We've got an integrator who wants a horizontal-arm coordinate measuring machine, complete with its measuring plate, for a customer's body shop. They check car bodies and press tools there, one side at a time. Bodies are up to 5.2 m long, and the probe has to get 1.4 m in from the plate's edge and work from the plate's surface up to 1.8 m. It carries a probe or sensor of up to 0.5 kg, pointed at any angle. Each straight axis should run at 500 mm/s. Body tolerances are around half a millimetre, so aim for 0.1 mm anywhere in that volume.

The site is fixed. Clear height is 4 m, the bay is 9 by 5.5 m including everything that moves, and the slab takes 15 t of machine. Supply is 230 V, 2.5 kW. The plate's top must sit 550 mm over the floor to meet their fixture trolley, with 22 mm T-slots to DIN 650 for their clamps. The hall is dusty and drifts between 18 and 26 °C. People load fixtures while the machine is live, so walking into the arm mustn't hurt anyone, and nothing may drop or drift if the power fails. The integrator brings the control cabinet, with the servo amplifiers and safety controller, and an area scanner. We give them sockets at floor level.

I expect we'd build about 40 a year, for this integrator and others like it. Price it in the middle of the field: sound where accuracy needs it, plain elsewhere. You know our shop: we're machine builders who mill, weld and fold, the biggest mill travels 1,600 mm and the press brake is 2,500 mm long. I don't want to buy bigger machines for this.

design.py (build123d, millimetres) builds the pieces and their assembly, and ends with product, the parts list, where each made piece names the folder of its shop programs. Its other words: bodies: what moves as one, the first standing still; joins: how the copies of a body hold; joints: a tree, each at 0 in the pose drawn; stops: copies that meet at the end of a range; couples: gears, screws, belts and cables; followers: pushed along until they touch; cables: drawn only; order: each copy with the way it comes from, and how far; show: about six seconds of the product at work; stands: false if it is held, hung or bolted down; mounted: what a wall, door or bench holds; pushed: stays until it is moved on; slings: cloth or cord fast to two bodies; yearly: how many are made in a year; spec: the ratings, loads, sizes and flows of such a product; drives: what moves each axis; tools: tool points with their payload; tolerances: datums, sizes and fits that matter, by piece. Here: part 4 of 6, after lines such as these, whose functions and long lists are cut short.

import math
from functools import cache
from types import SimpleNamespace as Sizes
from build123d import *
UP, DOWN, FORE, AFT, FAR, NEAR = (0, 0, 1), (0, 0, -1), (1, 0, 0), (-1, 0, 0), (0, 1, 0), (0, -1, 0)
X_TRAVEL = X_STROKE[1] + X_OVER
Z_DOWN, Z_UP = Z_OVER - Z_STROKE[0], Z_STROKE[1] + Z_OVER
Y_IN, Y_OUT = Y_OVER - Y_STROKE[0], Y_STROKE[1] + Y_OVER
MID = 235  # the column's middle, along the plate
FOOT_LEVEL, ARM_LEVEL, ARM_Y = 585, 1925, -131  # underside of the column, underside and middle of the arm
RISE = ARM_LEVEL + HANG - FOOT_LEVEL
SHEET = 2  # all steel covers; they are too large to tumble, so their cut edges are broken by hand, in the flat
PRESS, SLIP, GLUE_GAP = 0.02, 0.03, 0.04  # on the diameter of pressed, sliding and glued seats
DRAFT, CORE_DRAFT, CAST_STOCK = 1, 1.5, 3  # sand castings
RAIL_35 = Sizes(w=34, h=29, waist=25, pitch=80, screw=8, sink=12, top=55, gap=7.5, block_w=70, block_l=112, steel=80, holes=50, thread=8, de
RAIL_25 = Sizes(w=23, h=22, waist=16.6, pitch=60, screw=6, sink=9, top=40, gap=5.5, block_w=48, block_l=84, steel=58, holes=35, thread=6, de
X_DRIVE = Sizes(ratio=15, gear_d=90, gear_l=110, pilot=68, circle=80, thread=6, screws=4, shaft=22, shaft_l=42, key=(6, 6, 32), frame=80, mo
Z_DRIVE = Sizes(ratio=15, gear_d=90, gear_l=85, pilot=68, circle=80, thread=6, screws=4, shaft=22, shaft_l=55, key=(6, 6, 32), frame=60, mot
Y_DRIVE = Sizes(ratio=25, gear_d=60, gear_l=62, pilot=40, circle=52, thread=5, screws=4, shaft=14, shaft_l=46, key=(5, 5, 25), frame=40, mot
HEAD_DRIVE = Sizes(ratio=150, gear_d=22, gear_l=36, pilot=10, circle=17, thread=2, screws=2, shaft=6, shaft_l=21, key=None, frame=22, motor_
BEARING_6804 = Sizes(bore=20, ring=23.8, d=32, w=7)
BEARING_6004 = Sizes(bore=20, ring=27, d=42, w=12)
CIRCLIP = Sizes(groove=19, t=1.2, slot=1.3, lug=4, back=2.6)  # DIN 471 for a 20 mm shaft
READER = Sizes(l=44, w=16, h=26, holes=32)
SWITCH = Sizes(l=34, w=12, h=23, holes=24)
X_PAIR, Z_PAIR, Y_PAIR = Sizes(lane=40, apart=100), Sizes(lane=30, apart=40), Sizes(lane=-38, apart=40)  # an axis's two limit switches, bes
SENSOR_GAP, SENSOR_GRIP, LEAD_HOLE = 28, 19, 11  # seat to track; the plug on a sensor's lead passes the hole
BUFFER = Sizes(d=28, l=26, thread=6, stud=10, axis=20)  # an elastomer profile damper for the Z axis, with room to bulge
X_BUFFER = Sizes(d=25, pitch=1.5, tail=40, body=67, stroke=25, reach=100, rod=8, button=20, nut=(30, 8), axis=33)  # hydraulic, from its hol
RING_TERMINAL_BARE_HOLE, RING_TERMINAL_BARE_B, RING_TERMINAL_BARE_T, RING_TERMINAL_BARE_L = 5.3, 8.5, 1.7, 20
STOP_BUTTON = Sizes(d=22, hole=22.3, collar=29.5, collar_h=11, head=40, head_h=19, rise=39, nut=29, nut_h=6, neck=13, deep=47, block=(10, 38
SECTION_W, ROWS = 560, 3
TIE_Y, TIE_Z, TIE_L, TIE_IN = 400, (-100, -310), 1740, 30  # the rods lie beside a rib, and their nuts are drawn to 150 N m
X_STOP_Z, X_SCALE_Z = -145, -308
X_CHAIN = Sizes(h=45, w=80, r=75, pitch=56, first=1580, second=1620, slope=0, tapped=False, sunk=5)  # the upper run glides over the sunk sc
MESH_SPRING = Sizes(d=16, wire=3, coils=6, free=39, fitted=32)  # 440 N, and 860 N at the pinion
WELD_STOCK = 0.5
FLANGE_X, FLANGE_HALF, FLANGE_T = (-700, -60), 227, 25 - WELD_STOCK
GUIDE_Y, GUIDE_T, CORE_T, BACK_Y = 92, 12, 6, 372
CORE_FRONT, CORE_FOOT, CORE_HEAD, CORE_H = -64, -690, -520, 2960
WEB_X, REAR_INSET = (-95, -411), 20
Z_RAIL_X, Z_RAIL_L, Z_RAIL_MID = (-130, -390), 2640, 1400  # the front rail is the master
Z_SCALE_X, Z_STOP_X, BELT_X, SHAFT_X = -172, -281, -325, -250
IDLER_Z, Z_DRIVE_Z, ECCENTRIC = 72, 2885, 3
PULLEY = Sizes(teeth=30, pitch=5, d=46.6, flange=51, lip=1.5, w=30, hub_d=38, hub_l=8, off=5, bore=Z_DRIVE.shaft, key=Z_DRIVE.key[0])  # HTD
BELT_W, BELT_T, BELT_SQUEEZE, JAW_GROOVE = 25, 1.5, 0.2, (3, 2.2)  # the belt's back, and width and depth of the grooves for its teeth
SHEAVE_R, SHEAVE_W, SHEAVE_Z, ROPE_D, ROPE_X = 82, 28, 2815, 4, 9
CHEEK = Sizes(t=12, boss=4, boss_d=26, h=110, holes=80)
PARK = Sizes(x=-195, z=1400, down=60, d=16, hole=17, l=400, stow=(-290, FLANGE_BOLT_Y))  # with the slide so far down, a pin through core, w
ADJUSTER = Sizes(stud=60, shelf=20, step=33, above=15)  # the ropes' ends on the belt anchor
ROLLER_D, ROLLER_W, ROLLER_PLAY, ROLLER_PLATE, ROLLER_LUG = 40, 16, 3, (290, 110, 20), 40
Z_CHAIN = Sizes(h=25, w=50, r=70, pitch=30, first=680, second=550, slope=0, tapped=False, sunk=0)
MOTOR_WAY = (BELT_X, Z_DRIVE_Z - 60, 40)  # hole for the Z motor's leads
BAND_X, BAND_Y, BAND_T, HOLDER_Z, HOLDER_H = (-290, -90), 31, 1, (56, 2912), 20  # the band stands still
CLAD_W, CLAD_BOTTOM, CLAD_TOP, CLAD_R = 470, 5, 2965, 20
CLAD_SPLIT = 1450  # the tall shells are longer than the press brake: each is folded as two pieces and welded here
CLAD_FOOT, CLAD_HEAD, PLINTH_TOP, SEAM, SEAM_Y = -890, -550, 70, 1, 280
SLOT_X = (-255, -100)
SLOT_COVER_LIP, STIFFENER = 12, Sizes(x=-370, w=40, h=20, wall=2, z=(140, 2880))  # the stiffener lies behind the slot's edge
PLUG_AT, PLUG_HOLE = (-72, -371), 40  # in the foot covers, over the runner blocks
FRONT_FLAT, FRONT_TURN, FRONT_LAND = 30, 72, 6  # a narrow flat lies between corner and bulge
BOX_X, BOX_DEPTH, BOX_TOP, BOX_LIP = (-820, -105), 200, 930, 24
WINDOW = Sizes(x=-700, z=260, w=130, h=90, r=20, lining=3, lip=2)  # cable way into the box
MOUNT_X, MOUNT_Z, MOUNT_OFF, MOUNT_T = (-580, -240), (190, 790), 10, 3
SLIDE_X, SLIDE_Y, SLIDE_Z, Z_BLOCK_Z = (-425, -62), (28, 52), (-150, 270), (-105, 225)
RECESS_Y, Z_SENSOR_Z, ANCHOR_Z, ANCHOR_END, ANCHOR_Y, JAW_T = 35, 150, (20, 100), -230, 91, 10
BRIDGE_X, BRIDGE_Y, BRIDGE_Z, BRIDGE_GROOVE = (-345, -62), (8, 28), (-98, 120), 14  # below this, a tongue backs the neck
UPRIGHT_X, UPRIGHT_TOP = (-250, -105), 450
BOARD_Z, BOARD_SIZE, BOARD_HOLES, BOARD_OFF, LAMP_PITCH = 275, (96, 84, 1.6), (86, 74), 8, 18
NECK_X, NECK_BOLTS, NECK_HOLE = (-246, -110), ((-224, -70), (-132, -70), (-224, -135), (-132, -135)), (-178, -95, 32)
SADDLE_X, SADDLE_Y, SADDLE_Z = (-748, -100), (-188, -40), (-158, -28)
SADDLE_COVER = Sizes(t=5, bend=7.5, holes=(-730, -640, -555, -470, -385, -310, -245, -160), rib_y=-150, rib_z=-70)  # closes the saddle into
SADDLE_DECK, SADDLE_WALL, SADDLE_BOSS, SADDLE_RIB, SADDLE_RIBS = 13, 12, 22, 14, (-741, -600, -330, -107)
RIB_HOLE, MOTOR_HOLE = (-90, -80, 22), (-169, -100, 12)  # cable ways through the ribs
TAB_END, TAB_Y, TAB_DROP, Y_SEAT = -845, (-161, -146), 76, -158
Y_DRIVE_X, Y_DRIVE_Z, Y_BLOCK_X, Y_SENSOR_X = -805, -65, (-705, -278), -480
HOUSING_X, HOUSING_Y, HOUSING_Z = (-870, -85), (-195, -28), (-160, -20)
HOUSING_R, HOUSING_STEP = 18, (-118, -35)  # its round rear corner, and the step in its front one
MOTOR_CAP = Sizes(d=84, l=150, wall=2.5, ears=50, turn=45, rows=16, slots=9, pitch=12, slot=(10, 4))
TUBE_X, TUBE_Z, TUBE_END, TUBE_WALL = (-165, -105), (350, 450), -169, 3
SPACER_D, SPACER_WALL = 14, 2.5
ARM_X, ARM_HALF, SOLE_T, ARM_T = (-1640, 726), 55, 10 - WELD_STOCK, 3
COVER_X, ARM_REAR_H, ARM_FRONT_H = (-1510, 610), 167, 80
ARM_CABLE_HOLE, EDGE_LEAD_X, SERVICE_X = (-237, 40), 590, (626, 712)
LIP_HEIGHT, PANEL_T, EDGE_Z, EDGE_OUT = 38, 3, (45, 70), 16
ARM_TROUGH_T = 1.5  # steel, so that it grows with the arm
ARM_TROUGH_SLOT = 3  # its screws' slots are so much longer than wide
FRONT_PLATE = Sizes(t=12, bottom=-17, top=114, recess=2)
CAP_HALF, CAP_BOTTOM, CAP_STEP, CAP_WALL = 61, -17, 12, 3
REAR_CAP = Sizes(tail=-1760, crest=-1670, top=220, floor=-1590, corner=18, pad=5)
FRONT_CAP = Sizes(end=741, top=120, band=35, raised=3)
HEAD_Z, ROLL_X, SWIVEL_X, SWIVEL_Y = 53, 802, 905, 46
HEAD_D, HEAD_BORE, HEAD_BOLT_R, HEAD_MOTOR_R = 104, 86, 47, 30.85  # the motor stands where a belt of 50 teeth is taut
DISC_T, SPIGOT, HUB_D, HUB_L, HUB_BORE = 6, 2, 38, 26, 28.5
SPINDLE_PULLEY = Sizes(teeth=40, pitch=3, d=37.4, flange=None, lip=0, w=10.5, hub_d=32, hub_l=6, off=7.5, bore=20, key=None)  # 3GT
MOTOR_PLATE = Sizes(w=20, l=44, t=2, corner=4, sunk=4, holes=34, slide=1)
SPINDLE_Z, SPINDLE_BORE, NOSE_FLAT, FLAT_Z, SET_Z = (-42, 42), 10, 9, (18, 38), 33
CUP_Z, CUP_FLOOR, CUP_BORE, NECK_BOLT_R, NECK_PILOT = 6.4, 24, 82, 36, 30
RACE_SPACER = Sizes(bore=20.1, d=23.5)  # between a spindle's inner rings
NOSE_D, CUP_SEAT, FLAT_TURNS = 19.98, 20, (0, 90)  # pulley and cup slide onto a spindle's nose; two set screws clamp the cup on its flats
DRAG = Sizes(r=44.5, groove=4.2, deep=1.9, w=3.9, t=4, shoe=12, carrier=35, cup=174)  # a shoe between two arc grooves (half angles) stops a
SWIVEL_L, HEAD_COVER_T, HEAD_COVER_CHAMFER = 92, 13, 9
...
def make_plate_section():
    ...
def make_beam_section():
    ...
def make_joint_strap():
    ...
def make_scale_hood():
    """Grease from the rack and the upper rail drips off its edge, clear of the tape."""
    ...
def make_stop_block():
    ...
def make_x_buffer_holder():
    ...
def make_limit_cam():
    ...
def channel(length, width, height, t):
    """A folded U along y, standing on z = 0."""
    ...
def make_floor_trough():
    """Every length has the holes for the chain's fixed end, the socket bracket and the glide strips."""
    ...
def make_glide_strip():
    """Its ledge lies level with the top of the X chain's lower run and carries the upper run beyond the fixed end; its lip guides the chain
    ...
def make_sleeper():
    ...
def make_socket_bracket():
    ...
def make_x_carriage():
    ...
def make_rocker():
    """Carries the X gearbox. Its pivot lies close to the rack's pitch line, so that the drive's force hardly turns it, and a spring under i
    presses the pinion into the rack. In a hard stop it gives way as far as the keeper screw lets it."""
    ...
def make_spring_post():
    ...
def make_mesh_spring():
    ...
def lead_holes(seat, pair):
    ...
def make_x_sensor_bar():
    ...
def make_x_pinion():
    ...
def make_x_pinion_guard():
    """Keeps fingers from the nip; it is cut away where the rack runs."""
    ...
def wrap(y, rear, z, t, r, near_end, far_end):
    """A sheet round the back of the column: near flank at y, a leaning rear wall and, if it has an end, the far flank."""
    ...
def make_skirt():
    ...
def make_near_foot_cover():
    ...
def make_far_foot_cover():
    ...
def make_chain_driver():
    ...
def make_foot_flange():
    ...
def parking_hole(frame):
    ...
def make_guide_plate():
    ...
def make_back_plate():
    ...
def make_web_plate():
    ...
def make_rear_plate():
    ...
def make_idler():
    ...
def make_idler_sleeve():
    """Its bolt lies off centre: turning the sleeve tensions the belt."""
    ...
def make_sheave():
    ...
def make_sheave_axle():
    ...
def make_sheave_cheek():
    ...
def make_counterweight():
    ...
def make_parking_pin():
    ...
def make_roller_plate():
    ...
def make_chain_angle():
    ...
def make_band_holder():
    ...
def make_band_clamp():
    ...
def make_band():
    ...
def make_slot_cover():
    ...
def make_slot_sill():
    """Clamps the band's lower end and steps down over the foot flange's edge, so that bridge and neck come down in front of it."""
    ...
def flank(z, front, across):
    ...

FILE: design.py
def near_shell(*z):
    with BuildPart() as shell:
        add(flank(z, SLOT_X[0], SEAM_Y))
        NEAR_SCREWS.clear()
    return shell.part


def make_near_shell():
    return near_shell(PLINTH_TOP + SEAM, CLAD_SPLIT)


def make_upper_near_shell():
    return near_shell(CLAD_SPLIT, CLAD_TOP)


def make_shell_stiffener():
    s = STIFFENER
    with BuildPart() as tube:
        with BuildSketch():
            RectangleRounded(s.w, s.h, s.wall)
            Rectangle(s.w - 2 * s.wall, s.h - 2 * s.wall, mode=Mode.SUBTRACT)
        extrude(amount=s.z[1] - s.z[0])
    return tube.part


def cable_window():
    with BuildSketch(Plane.XZ.offset(-CLAD_W - SHEET)) as window:
        with Locations((WINDOW.x, WINDOW.z)):
            RectangleRounded(WINDOW.w, WINDOW.h, WINDOW.r)
    extrude(window.sketch, amount=2 * SHEET, mode=Mode.SUBTRACT)


def make_box_grommet():
    """Lines the cable window through both sheets."""
    with BuildPart() as grommet:
        for wider, half, mode in ((WINDOW.lip, SHEET + WINDOW.lining, Mode.ADD), (WINDOW.lip + 1, SHEET, Mode.SUBTRACT), (0, SHEET, Mode.ADD), (-WINDOW.lining, SHEET + WINDOW.lining, Mode.SUBTRACT)):
            with BuildSketch(Plane.XZ):
                RectangleRounded(WINDOW.w + 2 * wider, WINDOW.h + 2 * wider, WINDOW.r + wider)
            extrude(amount=half, both=True, mode=mode)
    return grommet.part


def make_grommet(hole, panel):
    """Lines a round hole in a panel that lies under z = 0."""
    lip, bore, t = hole + 2 * WINDOW.lip, hole - 2 * WINDOW.lining, WINDOW.lip
    with BuildPart() as grommet:
        turned((bore, t), (lip, t), (lip, 0), (hole, 0), (hole, -panel), (lip, -panel), (lip, -panel - t), (bore, -panel - t))
    return grommet.part


def make_cover_plug():
    with BuildPart() as plug:
        add(make_grommet(PLUG_HOLE, SHEET))
        disc(PLUG_HOLE, (0, WINDOW.lip / 2))
    return plug.part


def far_shell(*z):
    with BuildPart() as shell:
        add(mirror(flank(z, SLOT_X[1] - SEAM, CLAD_W - SEAM_Y - SEAM), Plane.XZ.offset(-MID), mode=Mode.PRIVATE))
        FAR_SCREWS.clear()
        BOX_SCREWS.clear()
        cable_window()
    return shell.part


def make_far_shell():
    return far_shell(PLINTH_TOP + SEAM, CLAD_SPLIT)


def make_upper_far_shell():
    return far_shell(CLAD_SPLIT, CLAD_TOP)


def bulge_radius():
    turn = math.radians(FRONT_TURN)
    return (MID - CLAD_R * (1 - math.cos(turn)) - FRONT_LAND * math.sin(turn)) / math.cos(turn)


def front_shell(low, high):
    height, plane = high - low, Plane.XZ.offset(-SHEET)
    corner = SLOT_X[1] + FRONT_FLAT
    with BuildPart() as shell:
        wall(plane, SHEET, (SLOT_X[1], low), (corner, low), (corner, high), (SLOT_X[1], high))
        leg = flange(plane, (corner, low), (corner, high), -FRONT_TURN, SHEET, CLAD_R - SHEET, FRONT_LAND)
        leg = flange(leg, (height, FRONT_LAND), (0, FRONT_LAND), 2 * FRONT_TURN - 180, SHEET, bulge_radius() - SHEET, FRONT_LAND)
        flange(leg, (height, FRONT_LAND), (0, FRONT_LAND), -FRONT_TURN, SHEET, CLAD_R - SHEET, FRONT_FLAT)
        FRONT_SCREWS.clear()
    return shell.part


def make_front_shell():
    return front_shell(CLAD_BOTTOM, CLAD_SPLIT)


def make_upper_front_shell():
    return front_shell(CLAD_SPLIT, CLAD_TOP)


def make_plinth():
    with BuildPart() as plinth:
        wrap(0, clad_rear, (CLAD_BOTTOM, PLINTH_TOP), SHEET, CLAD_R - SHEET, SLOT_X[0], SLOT_X[1] - SEAM)
        PLINTH_SCREWS.clear()
    return plinth.part


def make_lid():
    gap, rear = 2 * SHEET + 1, clad_rear(CORE_H) + 2 * SHEET + 1  # the gap round the lid vents the column
    front = SLOT_X[1] + FRONT_FLAT + CLAD_R - gap - 3
    with BuildPart() as lid:
        with BuildSketch(Plane.XY.offset(CORE_H)) as outline:
            with BuildLine():
                sides = Polyline((front, gap), (rear, gap), (rear, CLAD_W - gap), (front, CLAD_W - gap))
                ThreePointArc(sides @ 1, (front + 38, MID), sides @ 0)
            make_face()
            fillet(outline.vertices(), CLAD_R - gap)
        extrude(amount=SHEET)
        LID_SCREWS.clear()
    return lid.part


def make_junction_box():
    t, plane = SHEET, Plane.XZ.offset(-BOX_Y)
    x0, x1, z0, z1 = BOX_X[0] + 2 * t, BOX_X[1] - 2 * t, PLINTH_TOP + 2 * t, BOX_TOP - 2 * t
    side = BOX_DEPTH - 5 * t
    with BuildPart() as box:
        wall(plane, t, (x0, z0), (x1, z0), (x1, z1), (x0, z1))
        for a, b in (((x1, z0 + 0.3), (x1, z1 - 0.3)), ((x0, z1 - 0.3), (x0, z0 + 0.3))):
            leg = flange(plane, a, b, -90, t, t, side)
            flange(leg, (math.dist(a, b), side), (0, side), -90, t, t, BOX_LIP)
        for a, b in (((x0 + 0.3, z0), (x1 - 0.3, z0)), ((x1 - 0.3, z1), (x0 + 0.3, z1))):
            flange(plane, a, b, -90, t, t, side + 2 * t)
        BOX_SCREWS.clear()
        BOX_PLINTH_SCREWS.clear()
        DOOR_NUTS.holes(COLUMN)
        drill(carried(Pos(0, t), BOX_STUDS), 7.1, t)  # for clinch standoffs
        cable_window()
    return box.part


def make_box_door():
    with BuildPart() as door:
        wall(Plane.XZ.offset(-CLAD_W - BOX_DEPTH), SHEET, (BOX_X[0], PLINTH_TOP), (BOX_X[1], PLINTH_TOP), (BOX_X[1], BOX_TOP), (BOX_X[0], BOX_TOP), radius=4)
        DOOR_SCREWS.clear()
        drill(inside(COLUMN, [STOP_BUTTON_AT]), STOP_BUTTON.hole, SHEET)
    return door.part


def make_box_plinth():
    t, plane = SHEET, Plane.XY.offset(PLINTH_TOP - SHEET)
    x0, x1, y0, y1 = BOX_X[0] + 3 * t, BOX_X[1] - 3 * t, CLAD_W + 5, CLAD_W + BOX_DEPTH - 4 * t
    with BuildPart() as plinth:
        wall(plane, t, (x0, y0), (x1, y0), (x1, y1), (x0, y1))
        for a, b in (((x1, y0), (x1, y1 - 0.3)), ((x0, y1 - 0.3), (x0, y0)), ((x1 - 0.3, y1), (x0 + 0.3, y1))):
            flange(plane, a, b, -90, t, t, PLINTH_TOP - CLAD_BOTTOM - 2 * t)
        BOX_PLINTH_NUTS.holes(COLUMN)
    return plinth.part

def make_mounting_plate():
    length, width = MOUNT_Z[1] - MOUNT_Z[0], MOUNT_X[1] - MOUNT_X[0]
    with BuildPart() as plate:
        wall(Plane.XY.offset(-MOUNT_T), MOUNT_T, (0, 0), (length, 0), (length, width), (0, width), radius=4)
        MOUNT_SCREWS.clear(within(MOUNT, MOUNT_SCREWS))
        TERMINAL_SCREWS.tapped(TERMINALS)
        INTERFACE_SCREWS.tapped(INTERFACES)
        MOUNT_NUT.holes(MOUNT)
    return plate.part


# ======================================================================== Z carriage
def make_slide_plate():
    with BuildPart() as plate:
        slab(SLIDE_X, SLIDE_Y, SLIDE_Z)
        slab((BAND_X[0] - 2, BAND_X[1] + 2), (SLIDE_Y[0], RECESS_Y), SLIDE_Z, Mode.SUBTRACT)  # the band passes here
        with BuildSketch(Plane.XZ.offset(-SLIDE_Y[1])):
            with Locations((-250, Z_SENSOR_Z)):
                RectangleRounded(180, 54, 8)  # way for the sensors' leads
            with Locations((-245, -49)):
                RectangleRounded(120, 132, 12)  # way for a spanner to the ropes' nuts
        extrude(amount=SLIDE_Y[1] - SLIDE_Y[0], mode=Mode.SUBTRACT)
        Z_BLOCK_SCREWS.clear(within(SLIDE_PLATE, Z_BLOCK_SCREWS), sink=20)
        for screws in (Z_BAR_SCREWS, ANCHOR_SCREWS, BRIDGE_SCREWS):
            screws.tapped(within(SLIDE_PLATE, screws), SLIDE_Y[1] - SLIDE_Y[0])
        Z_CHAIN_MOVING.tapped(within(SLIDE_PLATE, Z_CHAIN_MOVING))
        drill(looking(FAR, [(place.position.X, SLIDE_Y[1], place.position.Z) for place in BRIDGE_DOWELS.places]), BRIDGE_DOWELS.d - PRESS, SLIDE_Y[1] - SLIDE_Y[0])  # through, for the reamer
        Z_BLOCK_DOWELS.reamed(tight=PRESS)
        parking_hole(SLIDE_PLATE * Pos(0, 0, -PARK.down))
    return plate.part


def make_block_spacer():
    """A shim under each Z runner block, picked by its thickness so that the arm runs square to the X axis."""
    with BuildPart() as spacer:
        with BuildSketch():
            RectangleRounded(RAIL_25.steel, RAIL_25.block_w - 1, 2)
            with GridLocations(RAIL_25.holes, RAIL_25.holes, 2, 2):
                Circle(CLEARANCE[RAIL_25.thread] / 2, mode=Mode.SUBTRACT)
        extrude(amount=WELD_STOCK)
    return spacer.part


def make_belt_anchor():
    x, y, z = ANCHOR_SIZE
    with BuildPart() as anchor:
        slab((0, ADJUSTER.step), (0, y), (0, z))
        slab((0, x), (0, y), (0, ADJUSTER.shelf))
        ANCHOR_SCREWS.clear(sink=y - ANCHOR_SCREWS.grip)
        JAW_SCREWS.tapped()
        drill(ANCHOR_ROPES, CLEARANCE[6], ADJUSTER.shelf)
        drill(ANCHOR_BUFFERS, BUFFER.thread, BUFFER.stud + 4)
    return anchor.part


JAW_CHANNEL = [BELT_Y - SLIDE_Y[1] + y for y in spaced(2, BELT_W + 0.4)]
JAW_GROOVES = [ANCHOR_SIZE[2] / 2 + z for z in spaced(ANCHOR_SIZE[2] // PULLEY.pitch, PULLEY.pitch)]


def make_belt_jaw():
    """Grips eight teeth of each end of the belt."""
    width, depth = JAW_GROOVE
    with BuildPart() as jaw:
        slab((-JAW_T, 0), (0.5, ANCHOR_SIZE[1]), (0, ANCHOR_SIZE[2]))
        slab((BELT_SQUEEZE - BELT_T, 0), JAW_CHANNEL, (0, ANCHOR_SIZE[2]), Mode.SUBTRACT)
        for z in JAW_GROOVES:
            slab((-BELT_T - depth, 0), (0, ANCHOR_SIZE[1]), (z - width / 2, z + width / 2), Mode.SUBTRACT)
        JAW_SCREWS.clear()
    return jaw.part


def make_bridge():
    (x0, x1), (z0, z1), (u0, u1), (n0, n1), tip = BRIDGE_X, BRIDGE_Z, UPRIGHT_X, NECK_X, SADDLE_Z[0]
    back, floor = Plane.XZ.offset(-BRIDGE_Y[1]), Plane.XZ.offset(-BRIDGE_Y[0] - BRIDGE_GROOVE)
    with BuildPart() as bridge:
        wall(back, BRIDGE_Y[1] - BRIDGE_Y[0], (x0, z0), (n0, z0), (n0, tip), (n1, tip), (n1, z0), (x1, z0), (x1, z1), (u1, z1), (u1, UPRIGHT_TOP), (u0, UPRIGHT_TOP), (u0, z1), (x0, z1), radius=12)
        with BuildSketch(back):
            with Locations((SLOT_MID, BOARD_Z)):
                RectangleRounded(BOARD_SIZE[0] + 12, BOARD_SIZE[1] + 30, 8)
        extrude(amount=BRIDGE_Y[1] - BRIDGE_Y[0], mode=Mode.SUBTRACT)
        with BuildSketch(floor):  # cable ways: from the Z chain, down to the neck, up to the bracket
            with Locations((u0, BOARD_Z - 10)):
                Rectangle(60, 94)
            with Locations((NECK_HOLE[0] - 17, BOARD_Z - 55)):
                RectangleRounded(50, 40, 8)
            with Locations((NECK_HOLE[0], NECK_HOLE[1] - NECK_HOLE[2] / 2)):
                RectangleRounded(NECK_HOLE[2], BOARD_Z - NECK_HOLE[1], 8, align=(Align.CENTER, Align.MIN))
            with Locations((TUBE_X[0] + 14, BOARD_Z)):
                RectangleRounded(26, 115, 8, align=(Align.CENTER, Align.MIN))
        extrude(amount=BRIDGE_GROOVE, mode=Mode.SUBTRACT)
        BRIDGE_SCREWS.clear(within(SLIDE, BRIDGE_SCREWS), sink=9)
        for screws in (NECK_SCREWS, TUBE_SCREW):
            screws.tapped(within(SLIDE, screws), BRIDGE_Y[1] - BRIDGE_Y[0])
        LAMP_PLATE_SCREWS.tapped(within(SLIDE, LAMP_PLATE_SCREWS))
        BRIDGE_DOWELS.reamed(within(SLIDE, BRIDGE_DOWELS))
        NECK_DOWELS.reamed()
    return bridge.part


def neck_hole(depth):
    drill([facing((NECK_HOLE[0], BRIDGE_Y[0], NECK_HOLE[1]), FAR)], NECK_HOLE[2], depth)


def make_neck():
    with BuildPart() as neck:
        slab(NECK_X, (SADDLE_Y[1], BRIDGE_Y[0]), SADDLE_Z)
        fillet(neck.edges().filter_by(Axis.Y), 5)
        NECK_SCREWS.clear()
        drill(looking(FAR, {(place.position.X, BRIDGE_Y[0], place.position.Z) for place in NECK_DOWELS.places}), NECK_DOWELS.d - PRESS, BRIDGE_Y[0] - SADDLE_Y[1])
        neck_hole(BRIDGE_Y[0] - SADDLE_Y[1])
    return neck.part


def saddle_casting(stock):
    """Deck, back wall, ribs and motor tab, drafted from the top; stock lies on the top, the bottom and both long sides."""
    (x0, x1), (y0, y1), z0, z1 = SADDLE_X, SADDLE_Y, SADDLE_FOOT, SADDLE_Z[1]
    slope, top = math.tan(math.radians(DRAFT)), Plane.XY.offset(z1 + stock)
    spare = (stock + slope * (z1 - z0)) if stock else 2 * slope * (z1 - z0)
    under, depth = Plane.XY.offset(z0 - CAST_STOCK), z1 - z0 + CAST_STOCK - SADDLE_DECK
    bays = [(a + SADDLE_RIB / 2, b - SADDLE_RIB / 2, t) for a, b, t in zip(SADDLE_RIBS, SADDLE_RIBS[1:], (SADDLE_WALL, SADDLE_WALL, SADDLE_BOSS))]
    with BuildPart() as casting:
        with BuildSketch(top):
            with Locations(((x0 + x1) / 2, (y0 + y1 + spare - CAST_STOCK) / 2)):
                Rectangle(x1 - x0 + 2 * slope * stock, y1 - y0 + spare + CAST_STOCK)
        extrude(amount=z0 - z1 - 2 * stock, taper=DRAFT)
        add([pocket(under, (a, b), (y0 - 40, y1 - t), depth, 10, 5) for a, b, t in bays], mode=Mode.SUBTRACT)
        wall(Plane.YZ.offset(x0 - 5), x1 - x0 + 10, (y0 - 10, z0 + 20), (y0 - 10, z0 - 10), (y0 + 20, z0 - 10), mode=Mode.SUBTRACT)  # room for the cover's bend
        with BuildSketch(top):
            with Locations(((TAB_END + x0 + 8) / 2, sum(TAB_Y) / 2)):
                Rectangle(x0 + 8 - TAB_END + 2 * slope * stock, TAB_Y[1] - TAB_Y[0] + 2 * slope * (stock + z1 - Y_DRIVE_Z))
        extrude(amount=-TAB_DROP - stock, taper=DRAFT)
    return casting.part


def make_saddle():
    (y0, y1), z0, z1 = SADDLE_Y, SADDLE_FOOT, SADDLE_Z[1]
    with BuildPart() as saddle:
        add(saddle_casting(0))
        slab((TAB_END - 10, 0), (y0, y1), (z0, z1), Mode.INTERSECT)
        gear = SLIDE.inverse() * Y_GEAR
        drill([gear * Rot(180, 0, 0) * Pos(0, 0, 10)], Y_DRIVE.gear_d + 4, 10)
        drill([gear * Pos(0, 0, 20)], Y_DRIVE.pilot, 20)
        Y_GEAR_SCREWS.clear([gear])
        NECK_SCREWS.clear(sink=10)
        NECK_DOWELS.reamed()
        Y_BLOCK_DOWELS.reamed(tight=PRESS)
        neck_hole(100)
        Y_BLOCK_SCREWS.clear(within(SLIDE, Y_BLOCK_SCREWS), sink=8)
        for screws in (Y_GUARD_SCREWS, Y_SENSOR_SCREWS, Y_HOLDER_SCREWS, SADDLE_SCREWS, HOUSING_SCREWS):
            screws.tapped(within(SLIDE, screws))
        drill(inside(SLIDE, lead_holes(Y_SENSORS, Y_PAIR)), LEAD_HOLE, SADDLE_DECK)
        for (y, z, d), rib in ((RIB_HOLE, SADDLE_RIBS[2]), (MOTOR_HOLE, SADDLE_RIBS[0])):
            drill([facing((SADDLE_X[0], y, z), AFT)], d, rib + SADDLE_RIB - SADDLE_X[0])
    return saddle.part


def make_saddle_cover():
    """Screwed to deck, wall and ribs, it closes the saddle's section against bending and twist."""
    (x0, x1), (y0, y1), (z0, z1), t, r = SADDLE_X, SADDLE_Y, SADDLE_Z, SADDLE_COVER.t, SADDLE_COVER.bend
    plane = Plane.XY.offset(z0)
    with BuildPart() as cover:
        wall(plane, t, (x0, y0 + r), (x1, y0 + r), (x1, y1), (x0, y1))
        flange(plane, (x0, y0 + r), (x1, y0 + r), 90, t, r, z1 - z0 - t - r)
        SADDLE_SCREWS.clear()
        HOUSING_SCREWS.clear()
    return cover.part


def make_carriage_housing():
    t, plane = SHEET, Plane.XZ.offset(-HOUSING_Y[0] - SHEET)
    x0, x1, z0, z1 = HOUSING_X[0] + HOUSING_R, HOUSING_X[1] - 2 * t, HOUSING_Z[0] + 2 * t, HOUSING_Z[1]
    depth, (step_x, step_z) = HOUSING_Y[1] - HOUSING_Y[0], HOUSING_STEP
    with BuildPart() as housing:
        wall(plane, t, (x0, z0), (x1, z0), (x1, step_z), (step_x, step_z), (step_x, z1), (x0, z1))
        for a, b, r in (((x1, z0 + 0.3), (x1, step_z), t), ((x0, z1), (x0, z0 + 0.3), HOUSING_R - t), ((x0 + 0.3, z0), (x1 - 0.3, z0), t)):
            flange(plane, a, b, -90, t, r, depth - t - r)
        slab(HOUSING_X, (ARM_Y - 45, ARM_Y + 45), (z1 - 10, z1), Mode.SUBTRACT)  # notch under the rails
        with BuildSketch(plane):
            with Locations((Y_DRIVE_X, Y_DRIVE_Z)):
                Circle(MOTOR_CAP.d / 2 - MOTOR_CAP.wall - 1)
            with Locations((-320, -34)):
                RectangleRounded(80, 12, 4)  # vent
        extrude(amount=t, mode=Mode.SUBTRACT)
        HOUSING_SCREWS.clear()
        HOUSING_NUTS.holes(SLIDE)
    return housing.part


def make_motor_cap():
    c = MOTOR_CAP
    with BuildPart() as cap:
        disc(c.d, (0, c.l))
        fillet(cap.edges().sort_by(Axis.Z)[-1], 6)
        with BuildSketch():
            SlotCenterToCenter(2 * c.ears, 14)
        extrude(amount=MOTOR_CAP_SCREWS.grip)
        disc(c.d - 2 * c.wall, (0, c.l - c.wall), mode=Mode.SUBTRACT)
        with Locations(*[(0, 0, c.l / 2 + 6 + z) for z in spaced(c.slots, c.pitch)]):
            with PolarLocations(c.d / 2, c.rows, start_angle=180 / c.rows):
                Box(4 * c.wall, *c.slot, mode=Mode.SUBTRACT)
        MOTOR_CAP_SCREWS.clear()
    return cap.part


def make_lamp_plate():
    half, low, high = (UPRIGHT_X[1] - UPRIGHT_X[0]) / 2, SADDLE_Z[1] + 1 - BOARD_Z, UPRIGHT_TOP - BOARD_Z
    with BuildPart() as plate:
        wall(Plane.XY, SHEET, (-half, low), (half, low), (half, high), (-half, high), radius=2)
        with BuildSketch():
            SlotCenterToCenter(LAMPS[-1][0] - LAMPS[0][0] + 6, 7)
            with Locations((TUBE_X[0] + 16 - SLOT_MID, TUBE_Z[0] + 22 - BOARD_Z)):
                RectangleRounded(22, 34, 6)  # cable way into the bracket
        extrude(amount=SHEET, mode=Mode.SUBTRACT)
        drill(looking(UP, [(x, y, SHEET) for x, y in BOARD_POSTS]), 4.2, SHEET)  # for clinch standoffs
        LAMP_PLATE_SCREWS.clear()
        TUBE_SCREW.clear(within(UPRIGHT, TUBE_SCREW))
    return plate.part


def make_signal_board():
    with BuildPart() as board:
        with BuildSketch():
            RectangleRounded(*BOARD_SIZE[:2], 3)
            with Locations(*BOARD_POSTS):
                Circle(3.2 / 2, mode=Mode.SUBTRACT)
            with Locations(*LAMPS):
                with GridLocations(2.54, 1, 2, 1):
                    Circle(0.9 / 2, mode=Mode.SUBTRACT)
        extrude(amount=BOARD_SIZE[2])
    return board.part


def make_chain_bracket():
    w, h = TUBE_SIZE
    mouth = BRIDGE_Y[0] - SHEET - ARM_Y
    with BuildPart() as tube:
        with BuildSketch():
            RectangleRounded(w, h, TUBE_WALL)
            Rectangle(w - 2 * TUBE_WALL, h - 2 * TUBE_WALL, mode=Mode.SUBTRACT)
        extrude(amount=TUBE_L)
        slab((-w / 2, TUBE_WALL - w / 2), (TUBE_WALL - h / 2, TUBE_WALL + Y_CHAIN.h + 2 - h / 2), (mouth - Y_CHAIN.w / 2 - 4, TUBE_L), Mode.SUBTRACT)
        fillet(tube.edges().filter_by(Axis.X).filter_by(lambda e: 1 < e.center().Z < TUBE_L - 1), 3)
        Y_CHAIN_FIXED.clear(within(TUBE, Y_CHAIN_FIXED))
    return tube.part


def make_bracket_spacer():
    with BuildPart() as spacer:
        disc(SPACER_D, (0, TUBE_L))
        Hole(SPACER_D / 2 - SPACER_WALL)
    return spacer.part


def make_bracket_cap():
    with BuildPart() as cap:
        with BuildSketch():
            RectangleRounded(*TUBE_SIZE, TUBE_WALL)
            Circle(CLEARANCE[8] / 2, mode=Mode.SUBTRACT)
        extrude(amount=TUBE_WALL)
    return cap.part


# ======================================================================== Arm
def make_arm_sole():
    with BuildPart() as sole:
        slab(ARM_X, (-ARM_HALF, ARM_HALF), (0, SOLE_T))
        for screws in (Y_RAIL_SCREWS, Y_CAM_SCREWS, Y_STOP_SCREWS, REAR_CAP_SCREWS, HEAD_TERMINAL_SCREWS, THERMOMETER_SCREWS[3]):
            screws.tapped(within(ARM, screws), SOLE_T)
        Y_RACK_SCREWS.clear()
        Y_RAIL_DOWELS.reamed(tight=PRESS)
    return sole.part


def arm_half():
    """The near half of the wedge: a flank, and half of the sloping top."""
    t, plane = ARM_T, Plane.XZ.offset(ARM_HALF - ARM_T)
    edge = lambda x: (x, arm_top(x) - 2 * t / math.cos(math.radians(ARM_SLOPE)))
    (x0, x1), mid = ARM_X, sum(EDGE_Z) / 2
    with BuildPart() as half:
        wall(plane, t, (x0, SOLE_T), (x1, SOLE_T), edge(x1), edge(x0))
        flange(plane, edge(x1 - 1), edge(x0), -90, t, t, ARM_HALF - 2 * t)
        on_top = lambda x: facing((x, 0, arm_top(x)), Plane(ARM_BACK).z_dir, Plane(ARM_BACK).x_dir)
        drill([on_top(place.position.X) for place in Y_RACK_SCREWS.places], 16, t)  # to reach the rack's screws
        drill([on_top(ARM_CABLE_HOLE[0])], ARM_CABLE_HOLE[1], t)
        with BuildSketch(on_top(sum(SERVICE_X) / 2)):
            RectangleRounded(SERVICE_X[1] - SERVICE_X[0], 60, 8)
        extrude(amount=-t, mode=Mode.SUBTRACT)
        drill([facing((EDGE_LEAD_X, -ARM_HALF, mid), NEAR)], 6.5, t)
        for screws in (ARM_TROUGH_SCREWS, CARRIER_SCREWS, PANEL_SCREWS):
            screws.tapped(within(ARM, screws))
        ARM_NUTS.holes(ARM)
    return half.part


def make_near_arm_half():
    return arm_half()


def make_far_arm_half():
    with BuildPart() as half:
        add(mirror(arm_half(), Plane.XZ, mode=Mode.PRIVATE))
    return half.part


def make_front_plate():
    p = FRONT_PLATE
    with BuildPart() as plate:
        wall(Plane.XY, p.t, *[(x, z - HEAD_Z) for x, z in ((-ARM_HALF, p.bottom), (ARM_HALF, p.bottom), (ARM_HALF, p.top), (-ARM_HALF, p.top))], radius=3)
        drill([Pos(0, 0, p.t)], HEAD_D + 0.05, p.recess)
        drill([Pos(0, 0, p.t)], HEAD_BORE, p.t)
        ROLL_SCREWS.tapped(within(FRONT_PLATE_AT, ROLL_SCREWS), p.t)
        FRONT_CAP_SCREWS.tapped(within(FRONT_PLATE_AT, FRONT_CAP_SCREWS), 8)
    return plate.part


def make_arm_trough():
    with BuildPart() as trough:
        channel(COVER_L - 2, 2 * ARM_HALF, LIP_HEIGHT, ARM_TROUGH_T)
        screws = [tuple(place.position)[:2] for place in ARM_TROUGH_SCREWS.at(within(ARM_TROUGH_AT, ARM_TROUGH_SCREWS))]
        with BuildSketch():  # the pair beside the chain's end places the trough; the others stand in slots
            with Locations(*screws[4:6]):
                Circle(CLEARANCE[ARM_TROUGH_SCREWS.d] / 2)
            with Locations(*screws[:4], *screws[6:]):
                SlotCenterToCenter(ARM_TROUGH_SLOT, CLEARANCE[ARM_TROUGH_SCREWS.d], rotation=90)
        extrude(amount=ARM_TROUGH_T, mode=Mode.SUBTRACT)
        Y_CHAIN_MOVING.clear(within(ARM_TROUGH_AT, Y_CHAIN_MOVING))
        drill(inside(ARM_TROUGH_AT, [ARM_CABLE_AT]), ARM_CABLE_HOLE[1], ARM_TROUGH_T)
    return trough.part


def make_side_panel():
    height = lambda x: arm_top(COVER_X[0] + x) - EDGE_Z[1]
    with BuildPart() as panel:
        wall(Plane.XY, PANEL_T, (0.5, 0.5), (COVER_L - 0.5, 0.5), (COVER_L - 0.5, height(COVER_L)), (0.5, height(0)))
        drill(looking(UP, [(x, y, PANEL_T) for x, y in PANEL_HOLES]), 4.2, PANEL_T)  # wide, for the plastic grows more than the arm
    return panel.part


def carrier_section():
    """An extruded strip with two beads and a C channel for the safety edge, across the arm and up."""
    t, (low, high) = PANEL_T, EDGE_Z
    beads = [(y, z + dz) for z in (8, 20) for y, dz in ((t, 0), (t + 1, 1), (t + 1, 4), (t, 5))]
    foot = edge_foot(0.2)
    return [(0, 0), (t, 0), *beads, (t, low), (t + 4, low), *foot[4:], *foot[:4], (t + 4, high), (0, high)]


def make_edge_carrier():
    with BuildPart() as carrier:
        wall(Plane.YZ.offset(-COVER_L / 2), COVER_L, *carrier_section())
        CARRIER_SCREWS.clear()
        drill([facing((side * (EDGE_LEAD_X - sum(COVER_X) / 2), PANEL_T, sum(EDGE_Z) / 2), FAR) for side in (-1, 1)], 6.5, PANEL_T)
    return carrier.part


def make_rear_cap():
    """Built from the middle of its mouth."""
    c, x = REAR_CAP, COVER_X[0]
    tail = lambda z, less=0: c.tail - x + less + (z - CAP_BOTTOM) * (c.crest - c.tail) / (c.top - CAP_BOTTOM)
    top, room = c.top - 7, ARM_HALF + 0.3

    def body(half, z, less):
        with BuildPart() as shape:
            wall(Plane.XZ.offset(-half), 2 * half, (tail(z[0], less), z[0]), (0, z[0]), (0, min(z[1], top - less)), (tail(z[1], less), z[1]))
            fillet([e for e in shape.edges().filter_by(lambda e: abs(e.center().Y) > 1 and e.center().X < tail(c.top, less) and abs(e.tangent_at().Z) > 0.5)], c.corner - less)
        return shape.part

    with BuildPart() as cap:
        add(body(CAP_HALF, (CAP_STEP, c.top), 0))
        fillet(cap.faces().sort_by(Axis.Z)[-1].edges().filter_by(lambda e: e.center().X < -1), 3)
        add(body(room + CAP_WALL, (CAP_BOTTOM, CAP_STEP), 2))
        for side in (-1, 1):  # the raised pads that end the side panels
            with BuildSketch(Plane.XZ.offset(side * CAP_HALF)):
                Polygon((-122, EDGE_Z[0] + 18), (0, EDGE_Z[0] + 18), (0, ARM_REAR_H), (-78, ARM_REAR_H + 3), align=None)
            extrude(amount=side * c.pad, taper=30)
        add(body(room, (CAP_BOTTOM + CAP_WALL, c.top - 6), 6), mode=Mode.SUBTRACT)
        slab((c.floor - x, 0), (-room, room), (CAP_BOTTOM, 0), Mode.SUBTRACT)
        slab((-CAP_WALL, 0), (-room, room), (arm_top(ARM_X[0]) + 0.5, top - 5))
        screws = REAR_CAP_SCREWS.at([Pos(-x, 0)])
        for place in screws:
            disc(14, (CAP_BOTTOM, 0), (place.position.X, 0))
        REAR_CAP_SCREWS.clear([Pos(-x, 0)])
    return cap.part


def make_front_cap():
    """Built from the middle of its mouth."""
    c, x = FRONT_CAP, COVER_X[1]
    length, room = c.end - x, ARM_HALF + 0.3
    with BuildPart() as cap:
        slab((0, length), (-CAP_HALF, CAP_HALF), (CAP_BOTTOM, c.top))
        fillet(cap.edges().filter_by(Axis.X).group_by(Axis.Z)[-1], 8)
        chamfer(cap.faces().sort_by(Axis.X)[-1].edges().filter_by(lambda e: e.center().Z > CAP_BOTTOM + 1), 2)
        with BuildSketch(Plane.YZ) as band:
            with Locations((0, (CAP_STEP + c.top + c.raised) / 2)):
                Rectangle(2 * (CAP_HALF + c.raised), c.top + c.raised - CAP_STEP)
            fillet(band.vertices().group_by(Axis.Y)[-1], 8 + c.raised)
        extrude(amount=c.band)
        slab((0, ARM_X[1] + FRONT_PLATE.t - x), (-room, room), (CAP_BOTTOM, FRONT_PLATE.top), Mode.SUBTRACT)
        drill([facing((length, 0, HEAD_Z), FORE)], HEAD_D + 1.5, CAP_WALL + 1)
        FRONT_CAP_SCREWS.clear([Pos(-x, 0)])
    return cap.part


# ======================================================================== Articulating head
def make_roll_housing():
    with BuildPart() as tube:
        turned((HEAD_BORE, -ROLL_L), (HEAD_D - 1, -ROLL_L), (HEAD_D, 0.5 - ROLL_L), (HEAD_D, -0.5), (HEAD_D - 1, 0), (HEAD_BORE + 1, 0), (HEAD_BORE, -0.5))
        ROLL_SCREWS.clear()
    return tube.part


def carrier_profile():
    """The rear bearing is pressed in; the front one comes with the spindle, and its outer ring is glued."""
    seat, front, w, spigot = BEARING_6804.d - PRESS, BEARING_6804.d + GLUE_GAP, BEARING_6804.w, HEAD_BORE - 0.05
    return [(front + 0.6, DISC_T), (HEAD_D - 1, DISC_T), (HEAD_D, DISC_T - 0.5), (HEAD_D, 0), (spigot, 0), (spigot, 0.5 - SPIGOT), (spigot - 1, -SPIGOT), (HUB_D, -SPIGOT), (HUB_D, -HUB_L),
            (seat + 0.6, -HUB_L), (seat, 0.3 - HUB_L), (seat, w - HUB_L), (HUB_BORE, w - HUB_L), (HUB_BORE, DISC_T - w), (front, DISC_T - w), (front, DISC_T - 0.3)]


def drag_groove(z, side, angle):
    """The stop shoe's groove, so many degrees each way from the far side of the axis."""
    with BuildSketch(Plane.XY.offset(z)) as groove:
        SlotArc(CenterArc((0, 0), DRAG.r, 180 - angle, 2 * angle, mode=Mode.PRIVATE), DRAG.groove)
    extrude(groove.sketch, amount=DRAG.deep, dir=(0, 0, side), mode=Mode.SUBTRACT)

def make_stop_shoe():
    with BuildPart() as shoe:
        with BuildSketch():
            SlotArc(CenterArc((0, 0), DRAG.r, 180 - DRAG.shoe, 2 * DRAG.shoe, mode=Mode.PRIVATE), DRAG.w)
        extrude(amount=DRAG.t)
    return shoe.part


def make_head_carrier():
    with BuildPart() as carrier:
        turned(*carrier_profile())
        with BuildSketch(HEAD_GEAR):
            RectangleRounded(MOTOR_PLATE.w + 3 * MOTOR_PLATE.slide, MOTOR_PLATE.l + 1, MOTOR_PLATE.corner)
        extrude(amount=MOTOR_PLATE.sunk, mode=Mode.SUBTRACT)
        drill([HEAD_GEAR], HEAD_DRIVE.gear_d + MOTOR_PLATE.slide, DISC_T)
        MOTOR_PLATE_SCREWS[0].tapped([HEAD_GEAR])
        HEAD_READER_SCREWS[0].clear(sink=4)
        SWIVEL_SCREWS.clear(sink=5, spot=7.5)
        drag_groove(DISC_T, -1, DRAG.carrier)
    return carrier.part


def spindle_profile():
    """The front bearing is pressed on against the collar; the rear one slides, so that the nut draws it up to the spacer."""
    (tail, nose), collar, relief, seat, tight, sliding = SPINDLE_Z, SPINDLE_PULLEY.off, -HUB_L - 5, DISC_T - BEARING_6804.w, 20 + PRESS / 2, 20 - PRESS / 2
    return [(SPINDLE_BORE, tail), (18.4, tail), (sliding, tail + 0.8), (sliding, relief), (18.4, relief), (18.4, relief + 2), (sliding, relief + 2), (sliding, seat - 1), (tight, seat), (tight, DISC_T),
            (23.5, DISC_T), (23.5, collar), (NOSE_D, collar), (NOSE_D, nose - 0.5), (19, nose), (SPINDLE_BORE, nose)]


def make_head_spindle():
    with BuildPart() as spindle:
        turned(*spindle_profile())  # the tail is threaded M20 x 1 for a KM4 lock nut
        with Locations(*[Rot(0, 0, turn) for turn in FLAT_TURNS]):
            slab((NOSE_FLAT, 12), (-10, 10), FLAT_Z, Mode.SUBTRACT)  # for the set screws of pulley and cup
    return spindle.part


def make_race_spacer():
    """Lapped a few microns shorter than the carrier's shoulders stand apart, which preloads the two bearings."""
    bore, d, length = RACE_SPACER.bore, RACE_SPACER.d, HUB_L + DISC_T - 2 * BEARING_6804.w
    with BuildPart() as spacer:
        turned((bore + 0.6, 0), (d, 0), (d, length), (bore + 0.6, length), (bore, length - 0.3), (bore, 0.3))
    return spacer.part


def make_motor_plate():
    """Carries a head motor, and slides in its slots to tension the belt."""
    p = MOTOR_PLATE
    with BuildPart() as plate:
        with BuildSketch():
            RectangleRounded(p.w, p.l, p.corner)
            Circle(HEAD_DRIVE.pilot / 2 + 0.1, mode=Mode.SUBTRACT)
            with GridLocations(1, p.holes, 1, 2):
                SlotCenterToCenter(p.slide, CLEARANCE[3], mode=Mode.SUBTRACT)
        extrude(amount=p.t)
        HEAD_MOTOR_SCREWS[0].clear()
    return plate.part


def set_screw_ways(d, first):
    """The set screws reach the spindle's flats through the cup's wall."""
    mouths = [Rot(0, 0, first + turn) * facing((d / 2, 0, SET_Z), FORE) for turn in FLAT_TURNS]
    drill(mouths, CLEARANCE[6], d / 2 - 24)
    drill(mouths, 6, d / 2 - 8)


def neck_cup_profile():
    pilot = NECK_PILOT - 0.05
    return [(CUP_BORE, CUP_Z), (HEAD_D - 1, CUP_Z), (HEAD_D, CUP_Z + 0.5), (HEAD_D, NECK_END - 1), (HEAD_D - 2, NECK_END), (pilot, NECK_END), (pilot, NECK_END + 1.5), (pilot - 1, NECK_END + 2),
            (CUP_SEAT, NECK_END + 2), (CUP_SEAT, CUP_FLOOR + 0.5), (21, CUP_FLOOR), (CUP_BORE, CUP_FLOOR)]


def make_neck_cup():
    with BuildPart() as cup:
        turned(*neck_cup_profile())
        NECK_CUP_SCREWS.clear(sink=NECK_END - CUP_FLOOR - NECK_CUP_SCREWS.grip)
        set_screw_ways(HEAD_D, -90)
        drag_groove(CUP_Z, 1, DRAG.cup)
    return cup.part


def d_outline(plane):
    """Round in front, flat toward the neck."""
    with BuildSketch(plane) as outline:
        Circle(HEAD_D / 2)
        Rectangle(HEAD_D / 2, HEAD_D, align=(Align.MAX, Align.CENTER))
        fillet(outline.vertices().group_by(Axis.X)[0], 4)
    return outline.sketch


def make_swivel_housing():
    neck = SWIVEL.inverse() * ROLL
    with BuildPart() as housing:
        extrude(d_outline(Plane.XY), amount=-SWIVEL_L)
        drill(HERE, HEAD_BORE, SWIVEL_L)
        drill([neck * Pos(0, 0, NECK_END + 2.5)], NECK_PILOT, 2.5)
        drill([neck * Pos(0, 0, NECK_END + 14)], 14, 14)  # way for the leads
        NECK_CUP_SCREWS.tapped([neck])
        SWIVEL_SCREWS.tapped()
        HEAD_COVER_SCREWS.tapped()
    return housing.part


def make_head_cover():
    with BuildPart() as cover:
        extrude(d_outline(Plane.XY), amount=HEAD_COVER_CHAMFER - HEAD_COVER_T)
        with BuildSketch(Plane.XY.offset(HEAD_COVER_CHAMFER - HEAD_COVER_T)):
            add(d_outline(Plane.XY))
        with BuildSketch(Plane.XY.offset(-HEAD_COVER_T)):
            scale(d_outline(Plane.XY), 1 - 2 * HEAD_COVER_CHAMFER / HEAD_D, about=(0, 0, 0), mode=Mode.ADD)
        loft(ruled=True)
        disc(HEAD_BORE - 0.5, (0, 4))
        disc(HEAD_BORE - 8, (4 - HEAD_COVER_T, 4), mode=Mode.SUBTRACT)
        HEAD_COVER_SCREWS.clear([Pos(0, 0, SWIVEL_L)], sink=HEAD_COVER_T)
    return cover.part


def probe_cup_profile():
    c = PROBE_CUP
    return [(CUP_BORE, CUP_Z), (c.d - 1, CUP_Z), (c.d, CUP_Z + 0.5), (c.d, c.end - c.edge), (c.d - 2 * c.edge, c.end), (0, c.end), (0, c.end - 9), (CUP_SEAT, c.end - 9), (CUP_SEAT, CUP_FLOOR + 0.5), (21, CUP_FLOOR), (CUP_BORE, CUP_FLOOR)]


def make_probe_cup():
    c = PROBE_CUP
    with BuildPart() as cup:
        turned(*probe_cup_profile())
        slab(spaced(2, c.d), (c.flat, c.d), (CUP_FLOOR, c.end), Mode.SUBTRACT)
        drill([PROBE_SEAT], MAGNET_D + GLUE_GAP, MAGNET_IN + MAGNET_BED)
        drill([PROBE_SEAT * Pos(4, 0)], 13, c.flat - 4)  # way for the leads
        drill(carried(PROBE_SEAT, BALLS), BALL_SEAT, BALL_D / 2 + BALL_SUNK)
        set_screw_ways(c.d, 180)
        CORD_SCREWS.tapped(inside(SWIVEL, CORD_SEATS[:1]))
        drag_groove(CUP_Z, 1, DRAG.cup)
    return cup.part


def make_probe_plate():
    (d, t), half = PROBE_PLATE, SEAT_GROOVE / 2
    with BuildPart() as groove:
        wall(Plane.YZ, d / 2, (-half, 0), (half, 0), (0, half))
        revolve(Face(Wire.make_polygon([(0, 0, 0), (0, half, 0), (0, 0, half)])), Axis.Z, 180)
    with BuildPart() as plate:
        turned((8, 0), (d, 0), (d, t - 1), (d - 2, t), (8, t))  # M8 for the probe
        slab((-d, -PROBE_PLATE_FLAT), spaced(2, d), (0, t), Mode.SUBTRACT)  # clears the cup's rim, and lets it sit one way only
        CORD_SCREWS.tapped(inside(PROBE_AT, CORD_SEATS[1:]))
        with PolarLocations(GROOVE_START, 3):
            add(groove.part, mode=Mode.SUBTRACT)
    return plate.part


# ======================================================================== Assembly
def placed(piece, places):
    return [place * piece for place in places]


def clinched(d):
    return placed(make_clinch_nut(d), [place for nuts in ClinchNuts.every if nuts.d == d for place in nuts.places])


X_SCALE_L, Z_SCALE_L, Y_SCALE_L = 2 * X_TRAVEL + 80, Z_DOWN + Z_UP + 80, Y_IN + Y_OUT + 80
TIE_ENDS = [beam * tie for beam in BEAMS for tie in TIES]
FOOT_PLACES = [beam * foot for beam in BEAMS for foot in FEET]
IDLER_BEARINGS = carried(IDLER_AT, [Pos(0, 0, z) for z in (0, PULLEY.w - BEARING_6804.w)])
SHEAVE_BEARINGS = carried(SHEAVE_AT, [Pos(0, 0, z) for z in (-SHEAVE_W / 2, SHEAVE_W / 2 - BEARING_6004.w)])
SMALL_BEARINGS = IDLER_BEARINGS + [frame * seat for frame in CARTRIDGES for seat in HEAD_BEARINGS]
HEAD_GEARS = [frame * HEAD_GEAR for frame in CARTRIDGES]
SENSOR_SEATS = [(X_SENSORS, X_PAIR), (Z_SENSORS, Z_PAIR), (Y_SENSORS, Y_PAIR)]
ROPE_SEATS, MESH_SEAT = carried(ANCHOR, ANCHOR_ROPES), ROCKER_AT * MESH_SPRING_AT

if __name__ == "__main__":
    assembly = Compound(children=[
        *placed(make_beam_section(), BEAMS),  # Beam section
        *placed(make_plate_section(), SECTIONS),  # Plate section
        *placed(make_tie_rod(), [end * Pos(0, 0, TIE_L - TIE_IN - ROWS * SECTION_W) for end in TIE_ENDS]),  # Tie rod
        *placed(make_washer(20), TIE_ENDS),  # Tie washer
        *placed(make_nut(20), [end * Pos(0, 0, WASHERS[20][2]) for end in TIE_ENDS]),  # Tie nut
        *placed(make_levelling_foot(), FOOT_PLACES),  # Levelling foot
        *placed(make_nut(24), [foot * Pos(0, 0, -NUTS[24][1]) for foot in FOOT_PLACES]),  # Foot lock nut
        *placed(make_joint_strap(), STRAPS),  # Joint strap
        *placed(make_rail(RAIL_35, X_RAIL_L), X_RAILS),  # X rail
        *placed(make_runner_block(RAIL_35), X_BLOCKS),  # X runner block
        X_RACK_AT * make_x_rack(),  # X rack-1
        on_beam(0, X_SCALE_Z) * make_scale(X_SCALE_L),  # X scale-1
        *placed(make_scale_hood(), HOODS),  # Scale hood
        *placed(make_stop_block(), X_STOPS + Z_STOPS),  # Stop block
        *placed(make_limit_cam(), X_CAMS + Z_CAMS + Y_CAMS),  # Limit cam
        *placed(make_sleeper(), SLEEPERS),  # Sleeper
        *placed(make_floor_trough(), TROUGHS),  # Floor trough
        *placed(make_glide_strip(), GLIDES),  # Glide strip
        SOCKET_BRACKET * make_socket_bracket(),  # Socket bracket-1
        *placed(make_socket(), carried(SOCKET_BRACKET, SOCKETS[:3])),  # Motor socket
        SOCKET_BRACKET * SOCKETS[4] * make_socket(),  # Power socket-1
        SOCKET_BRACKET * SOCKETS[3] * make_socket(),  # Signal socket-1
        X_CHAIN_AT * make_chain(X_CHAIN),  # X energy chain-1

        CARRIAGE * make_x_carriage(),  # X carriage-1
        ROCKER_AT * make_rocker(),  # Rocker-1
        *placed(make_shoulder_screw(), carried(ROCKER_AT, ROCKER_PINS)),  # Shoulder screw
        SPRING_POST_AT * make_spring_post(),  # Spring post-1
        MESH_SEAT * make_mesh_spring(),  # Mesh spring-1
        MESH_SEAT * Pos(0, 0, MESH_SPRING.fitted) * make_washer(8),  # Mesh washer-1
        X_GEAR * make_gearbox(X_DRIVE),  # X gearbox-1
        X_GEAR * make_gearbox_shaft(X_DRIVE),  # X gearbox shaft-1
        X_GEAR * make_motor(X_DRIVE),  # X motor-1
        X_GEAR * make_rotor(X_DRIVE),  # X rotor-1
        X_PINION_AT * make_x_pinion(),  # X pinion-1
        X_GUARD_AT * make_x_pinion_guard(),  # X pinion guard-1
        X_HOLDER_AT * make_x_buffer_holder(),  # X buffer holder-1
        *placed(make_absorber(X_BUFFER), carried(X_HOLDER_AT, X_BUFFERS)),  # X buffer
        X_SENSORS * make_x_sensor_bar(),  # X sensor bar-1
        *placed(make_sensor(READER), [seat for seat, _ in SENSOR_SEATS]),  # Scale reader
        *placed(make_sensor(SWITCH), [place for seat, pair in SENSOR_SEATS for place in switches_at(seat, pair)]),  # Limit switch
        COLUMN * make_skirt(),  # Skirt-1
        COLUMN * make_chain_driver(),  # Chain driver-1
        COLUMN * make_near_foot_cover(),  # Near foot cover-1
        COLUMN * Pos(0, CLAD_W) * make_far_foot_cover(),  # Far foot cover-1
        *placed(make_cover_plug(), PLUGS),  # Cover plug

        CARRIAGE * make_foot_flange(),  # Foot flange-1
        COLUMN * make_guide_plate(),  # Guide plate-1
        COLUMN * make_back_plate(),  # Back plate-1
        *placed(make_web_plate(), [COLUMN * Pos(x, GUIDE_BACK, FLANGE_T) for x in WEB_X]),  # Web plate
        COLUMN * Pos(CORE_FOOT + REAR_INSET, GUIDE_BACK, FLANGE_T) * Rot(0, math.degrees(REAR_LEAN), 0) * make_rear_plate(),  # Rear plate-1
        *placed(make_rail(RAIL_25, Z_RAIL_L), Z_RAILS),  # Z rail
        *placed(make_runner_block(RAIL_25), Z_BLOCKS),  # Z runner block
        on_guide(Z_SCALE_X, RISE + Z_SENSOR_Z + (Z_UP - Z_DOWN) / 2, -WELD_STOCK) * make_scale(Z_SCALE_L),  # Z scale-1
        Z_GEAR * make_gearbox(Z_DRIVE),  # Z gearbox-1
        Z_GEAR * make_gearbox_shaft(Z_DRIVE),  # Z gearbox shaft-1
        Z_GEAR * make_motor(Z_DRIVE),  # Z motor-1
        Z_GEAR * make_rotor(Z_DRIVE),  # Z rotor-1
        PULLEY_AT * make_pulley(PULLEY, Z_SET_SCREW),  # Z pulley-1
        IDLER_AT * make_idler(),  # Idler-1
        SLEEVE_AT * make_idler_sleeve(),  # Idler sleeve-1
        on_guide(BELT_X, (IDLER_Z + Z_DRIVE_Z) / 2, GUIDE_Y - BELT_Y) * make_z_belt(),  # Z belt-1
        SHEAVE_AT * make_sheave(),  # Sheave-1
        SHEAVE_AT * make_sheave_axle(),  # Sheave axle-1
        *placed(make_sheave_cheek(), CHEEKS),  # Sheave cheek
        *placed(make_inner_ring(BEARING_6004), SHEAVE_BEARINGS),  # Sheave bearing inner ring
        *placed(make_outer_ring(BEARING_6004), SHEAVE_BEARINGS),  # Sheave bearing outer ring
        *placed(make_inner_ring(BEARING_6804), SMALL_BEARINGS),  # Bearing inner ring
        *placed(make_outer_ring(BEARING_6804), SMALL_BEARINGS),  # Bearing outer ring
        *placed(make_circlip(CIRCLIP), [cheek * Pos(0, 0, CHEEK.boss + CHEEK.t) for cheek in CHEEKS] + [IDLER_AT * Pos(0, 0, PULLEY.w)]),  # Circlip
        WEIGHT * Pos(0, 0, -ROLLER_PLATE[2]) * make_counterweight(),  # Counterweight-1
        *placed(make_roller_plate(), ROLLER_PLATES),  # Roller plate
        *placed(make_roller(), [plate * roller for plate in ROLLER_PLATES for roller in ROLLERS]),  # Guide roller
        *placed(make_rope_end(12), carried(WEIGHT, WEIGHT_ROPES)),  # Rope end
        *placed(make_rope_end(ADJUSTER.stud), [seat * Pos(0, 0, ADJUSTER.above) for seat in ROPE_SEATS]),  # Rope adjuster
        *placed(make_nut(6), [seat * Pos(0, 0, z) for z in (0, -ADJUSTER.shelf - NUTS[6][1]) for seat in ROPE_SEATS]),  # Rope nut
        CARRIAGE * Pos(*PARK.stow) * make_parking_pin(),  # Parking pin-1
        Z_ANGLE * make_chain_angle(),  # Chain angle-1
        Z_CHAIN_AT * make_chain(Z_CHAIN),  # Z energy chain-1
        *placed(make_thermometer(), THERMOMETERS),  # Temperature sensor
        *placed(make_ring_terminal_bare_lug(), EARTHS),  # Earth lug
        *placed(make_washer(5), [earth * Pos(0, 0, RING_TERMINAL_BARE_T) for earth in EARTHS]),  # Toothed washer
        COLUMN * facing((MOTOR_WAY[0], BACK_Y + CORE_T, MOTOR_WAY[1]), FAR) * make_grommet(MOTOR_WAY[2], CORE_T),  # Column grommet-1
        *placed(make_band_holder(), [on_band(z, GUIDE_Y) for z in HOLDER_Z]),  # Band holder
        on_band(sum(HOLDER_Z) / 2, BAND_Y + BAND_T) * make_band(),  # Band-1
        on_band(HOLDER_Z[1], BAND_Y) * make_band_clamp(),  # Band clamp-1
        HOLDERS[1] * Pos(0, 0, GUIDE_Y - 2 * SHEET) * make_slot_cover(),  # Slot cover-1
        COLUMN * make_slot_sill(),  # Slot sill-1
        *placed(make_standoff(), carried(COLUMN, POSTS)),  # Standoff
        COLUMN * make_plinth(),  # Plinth-1
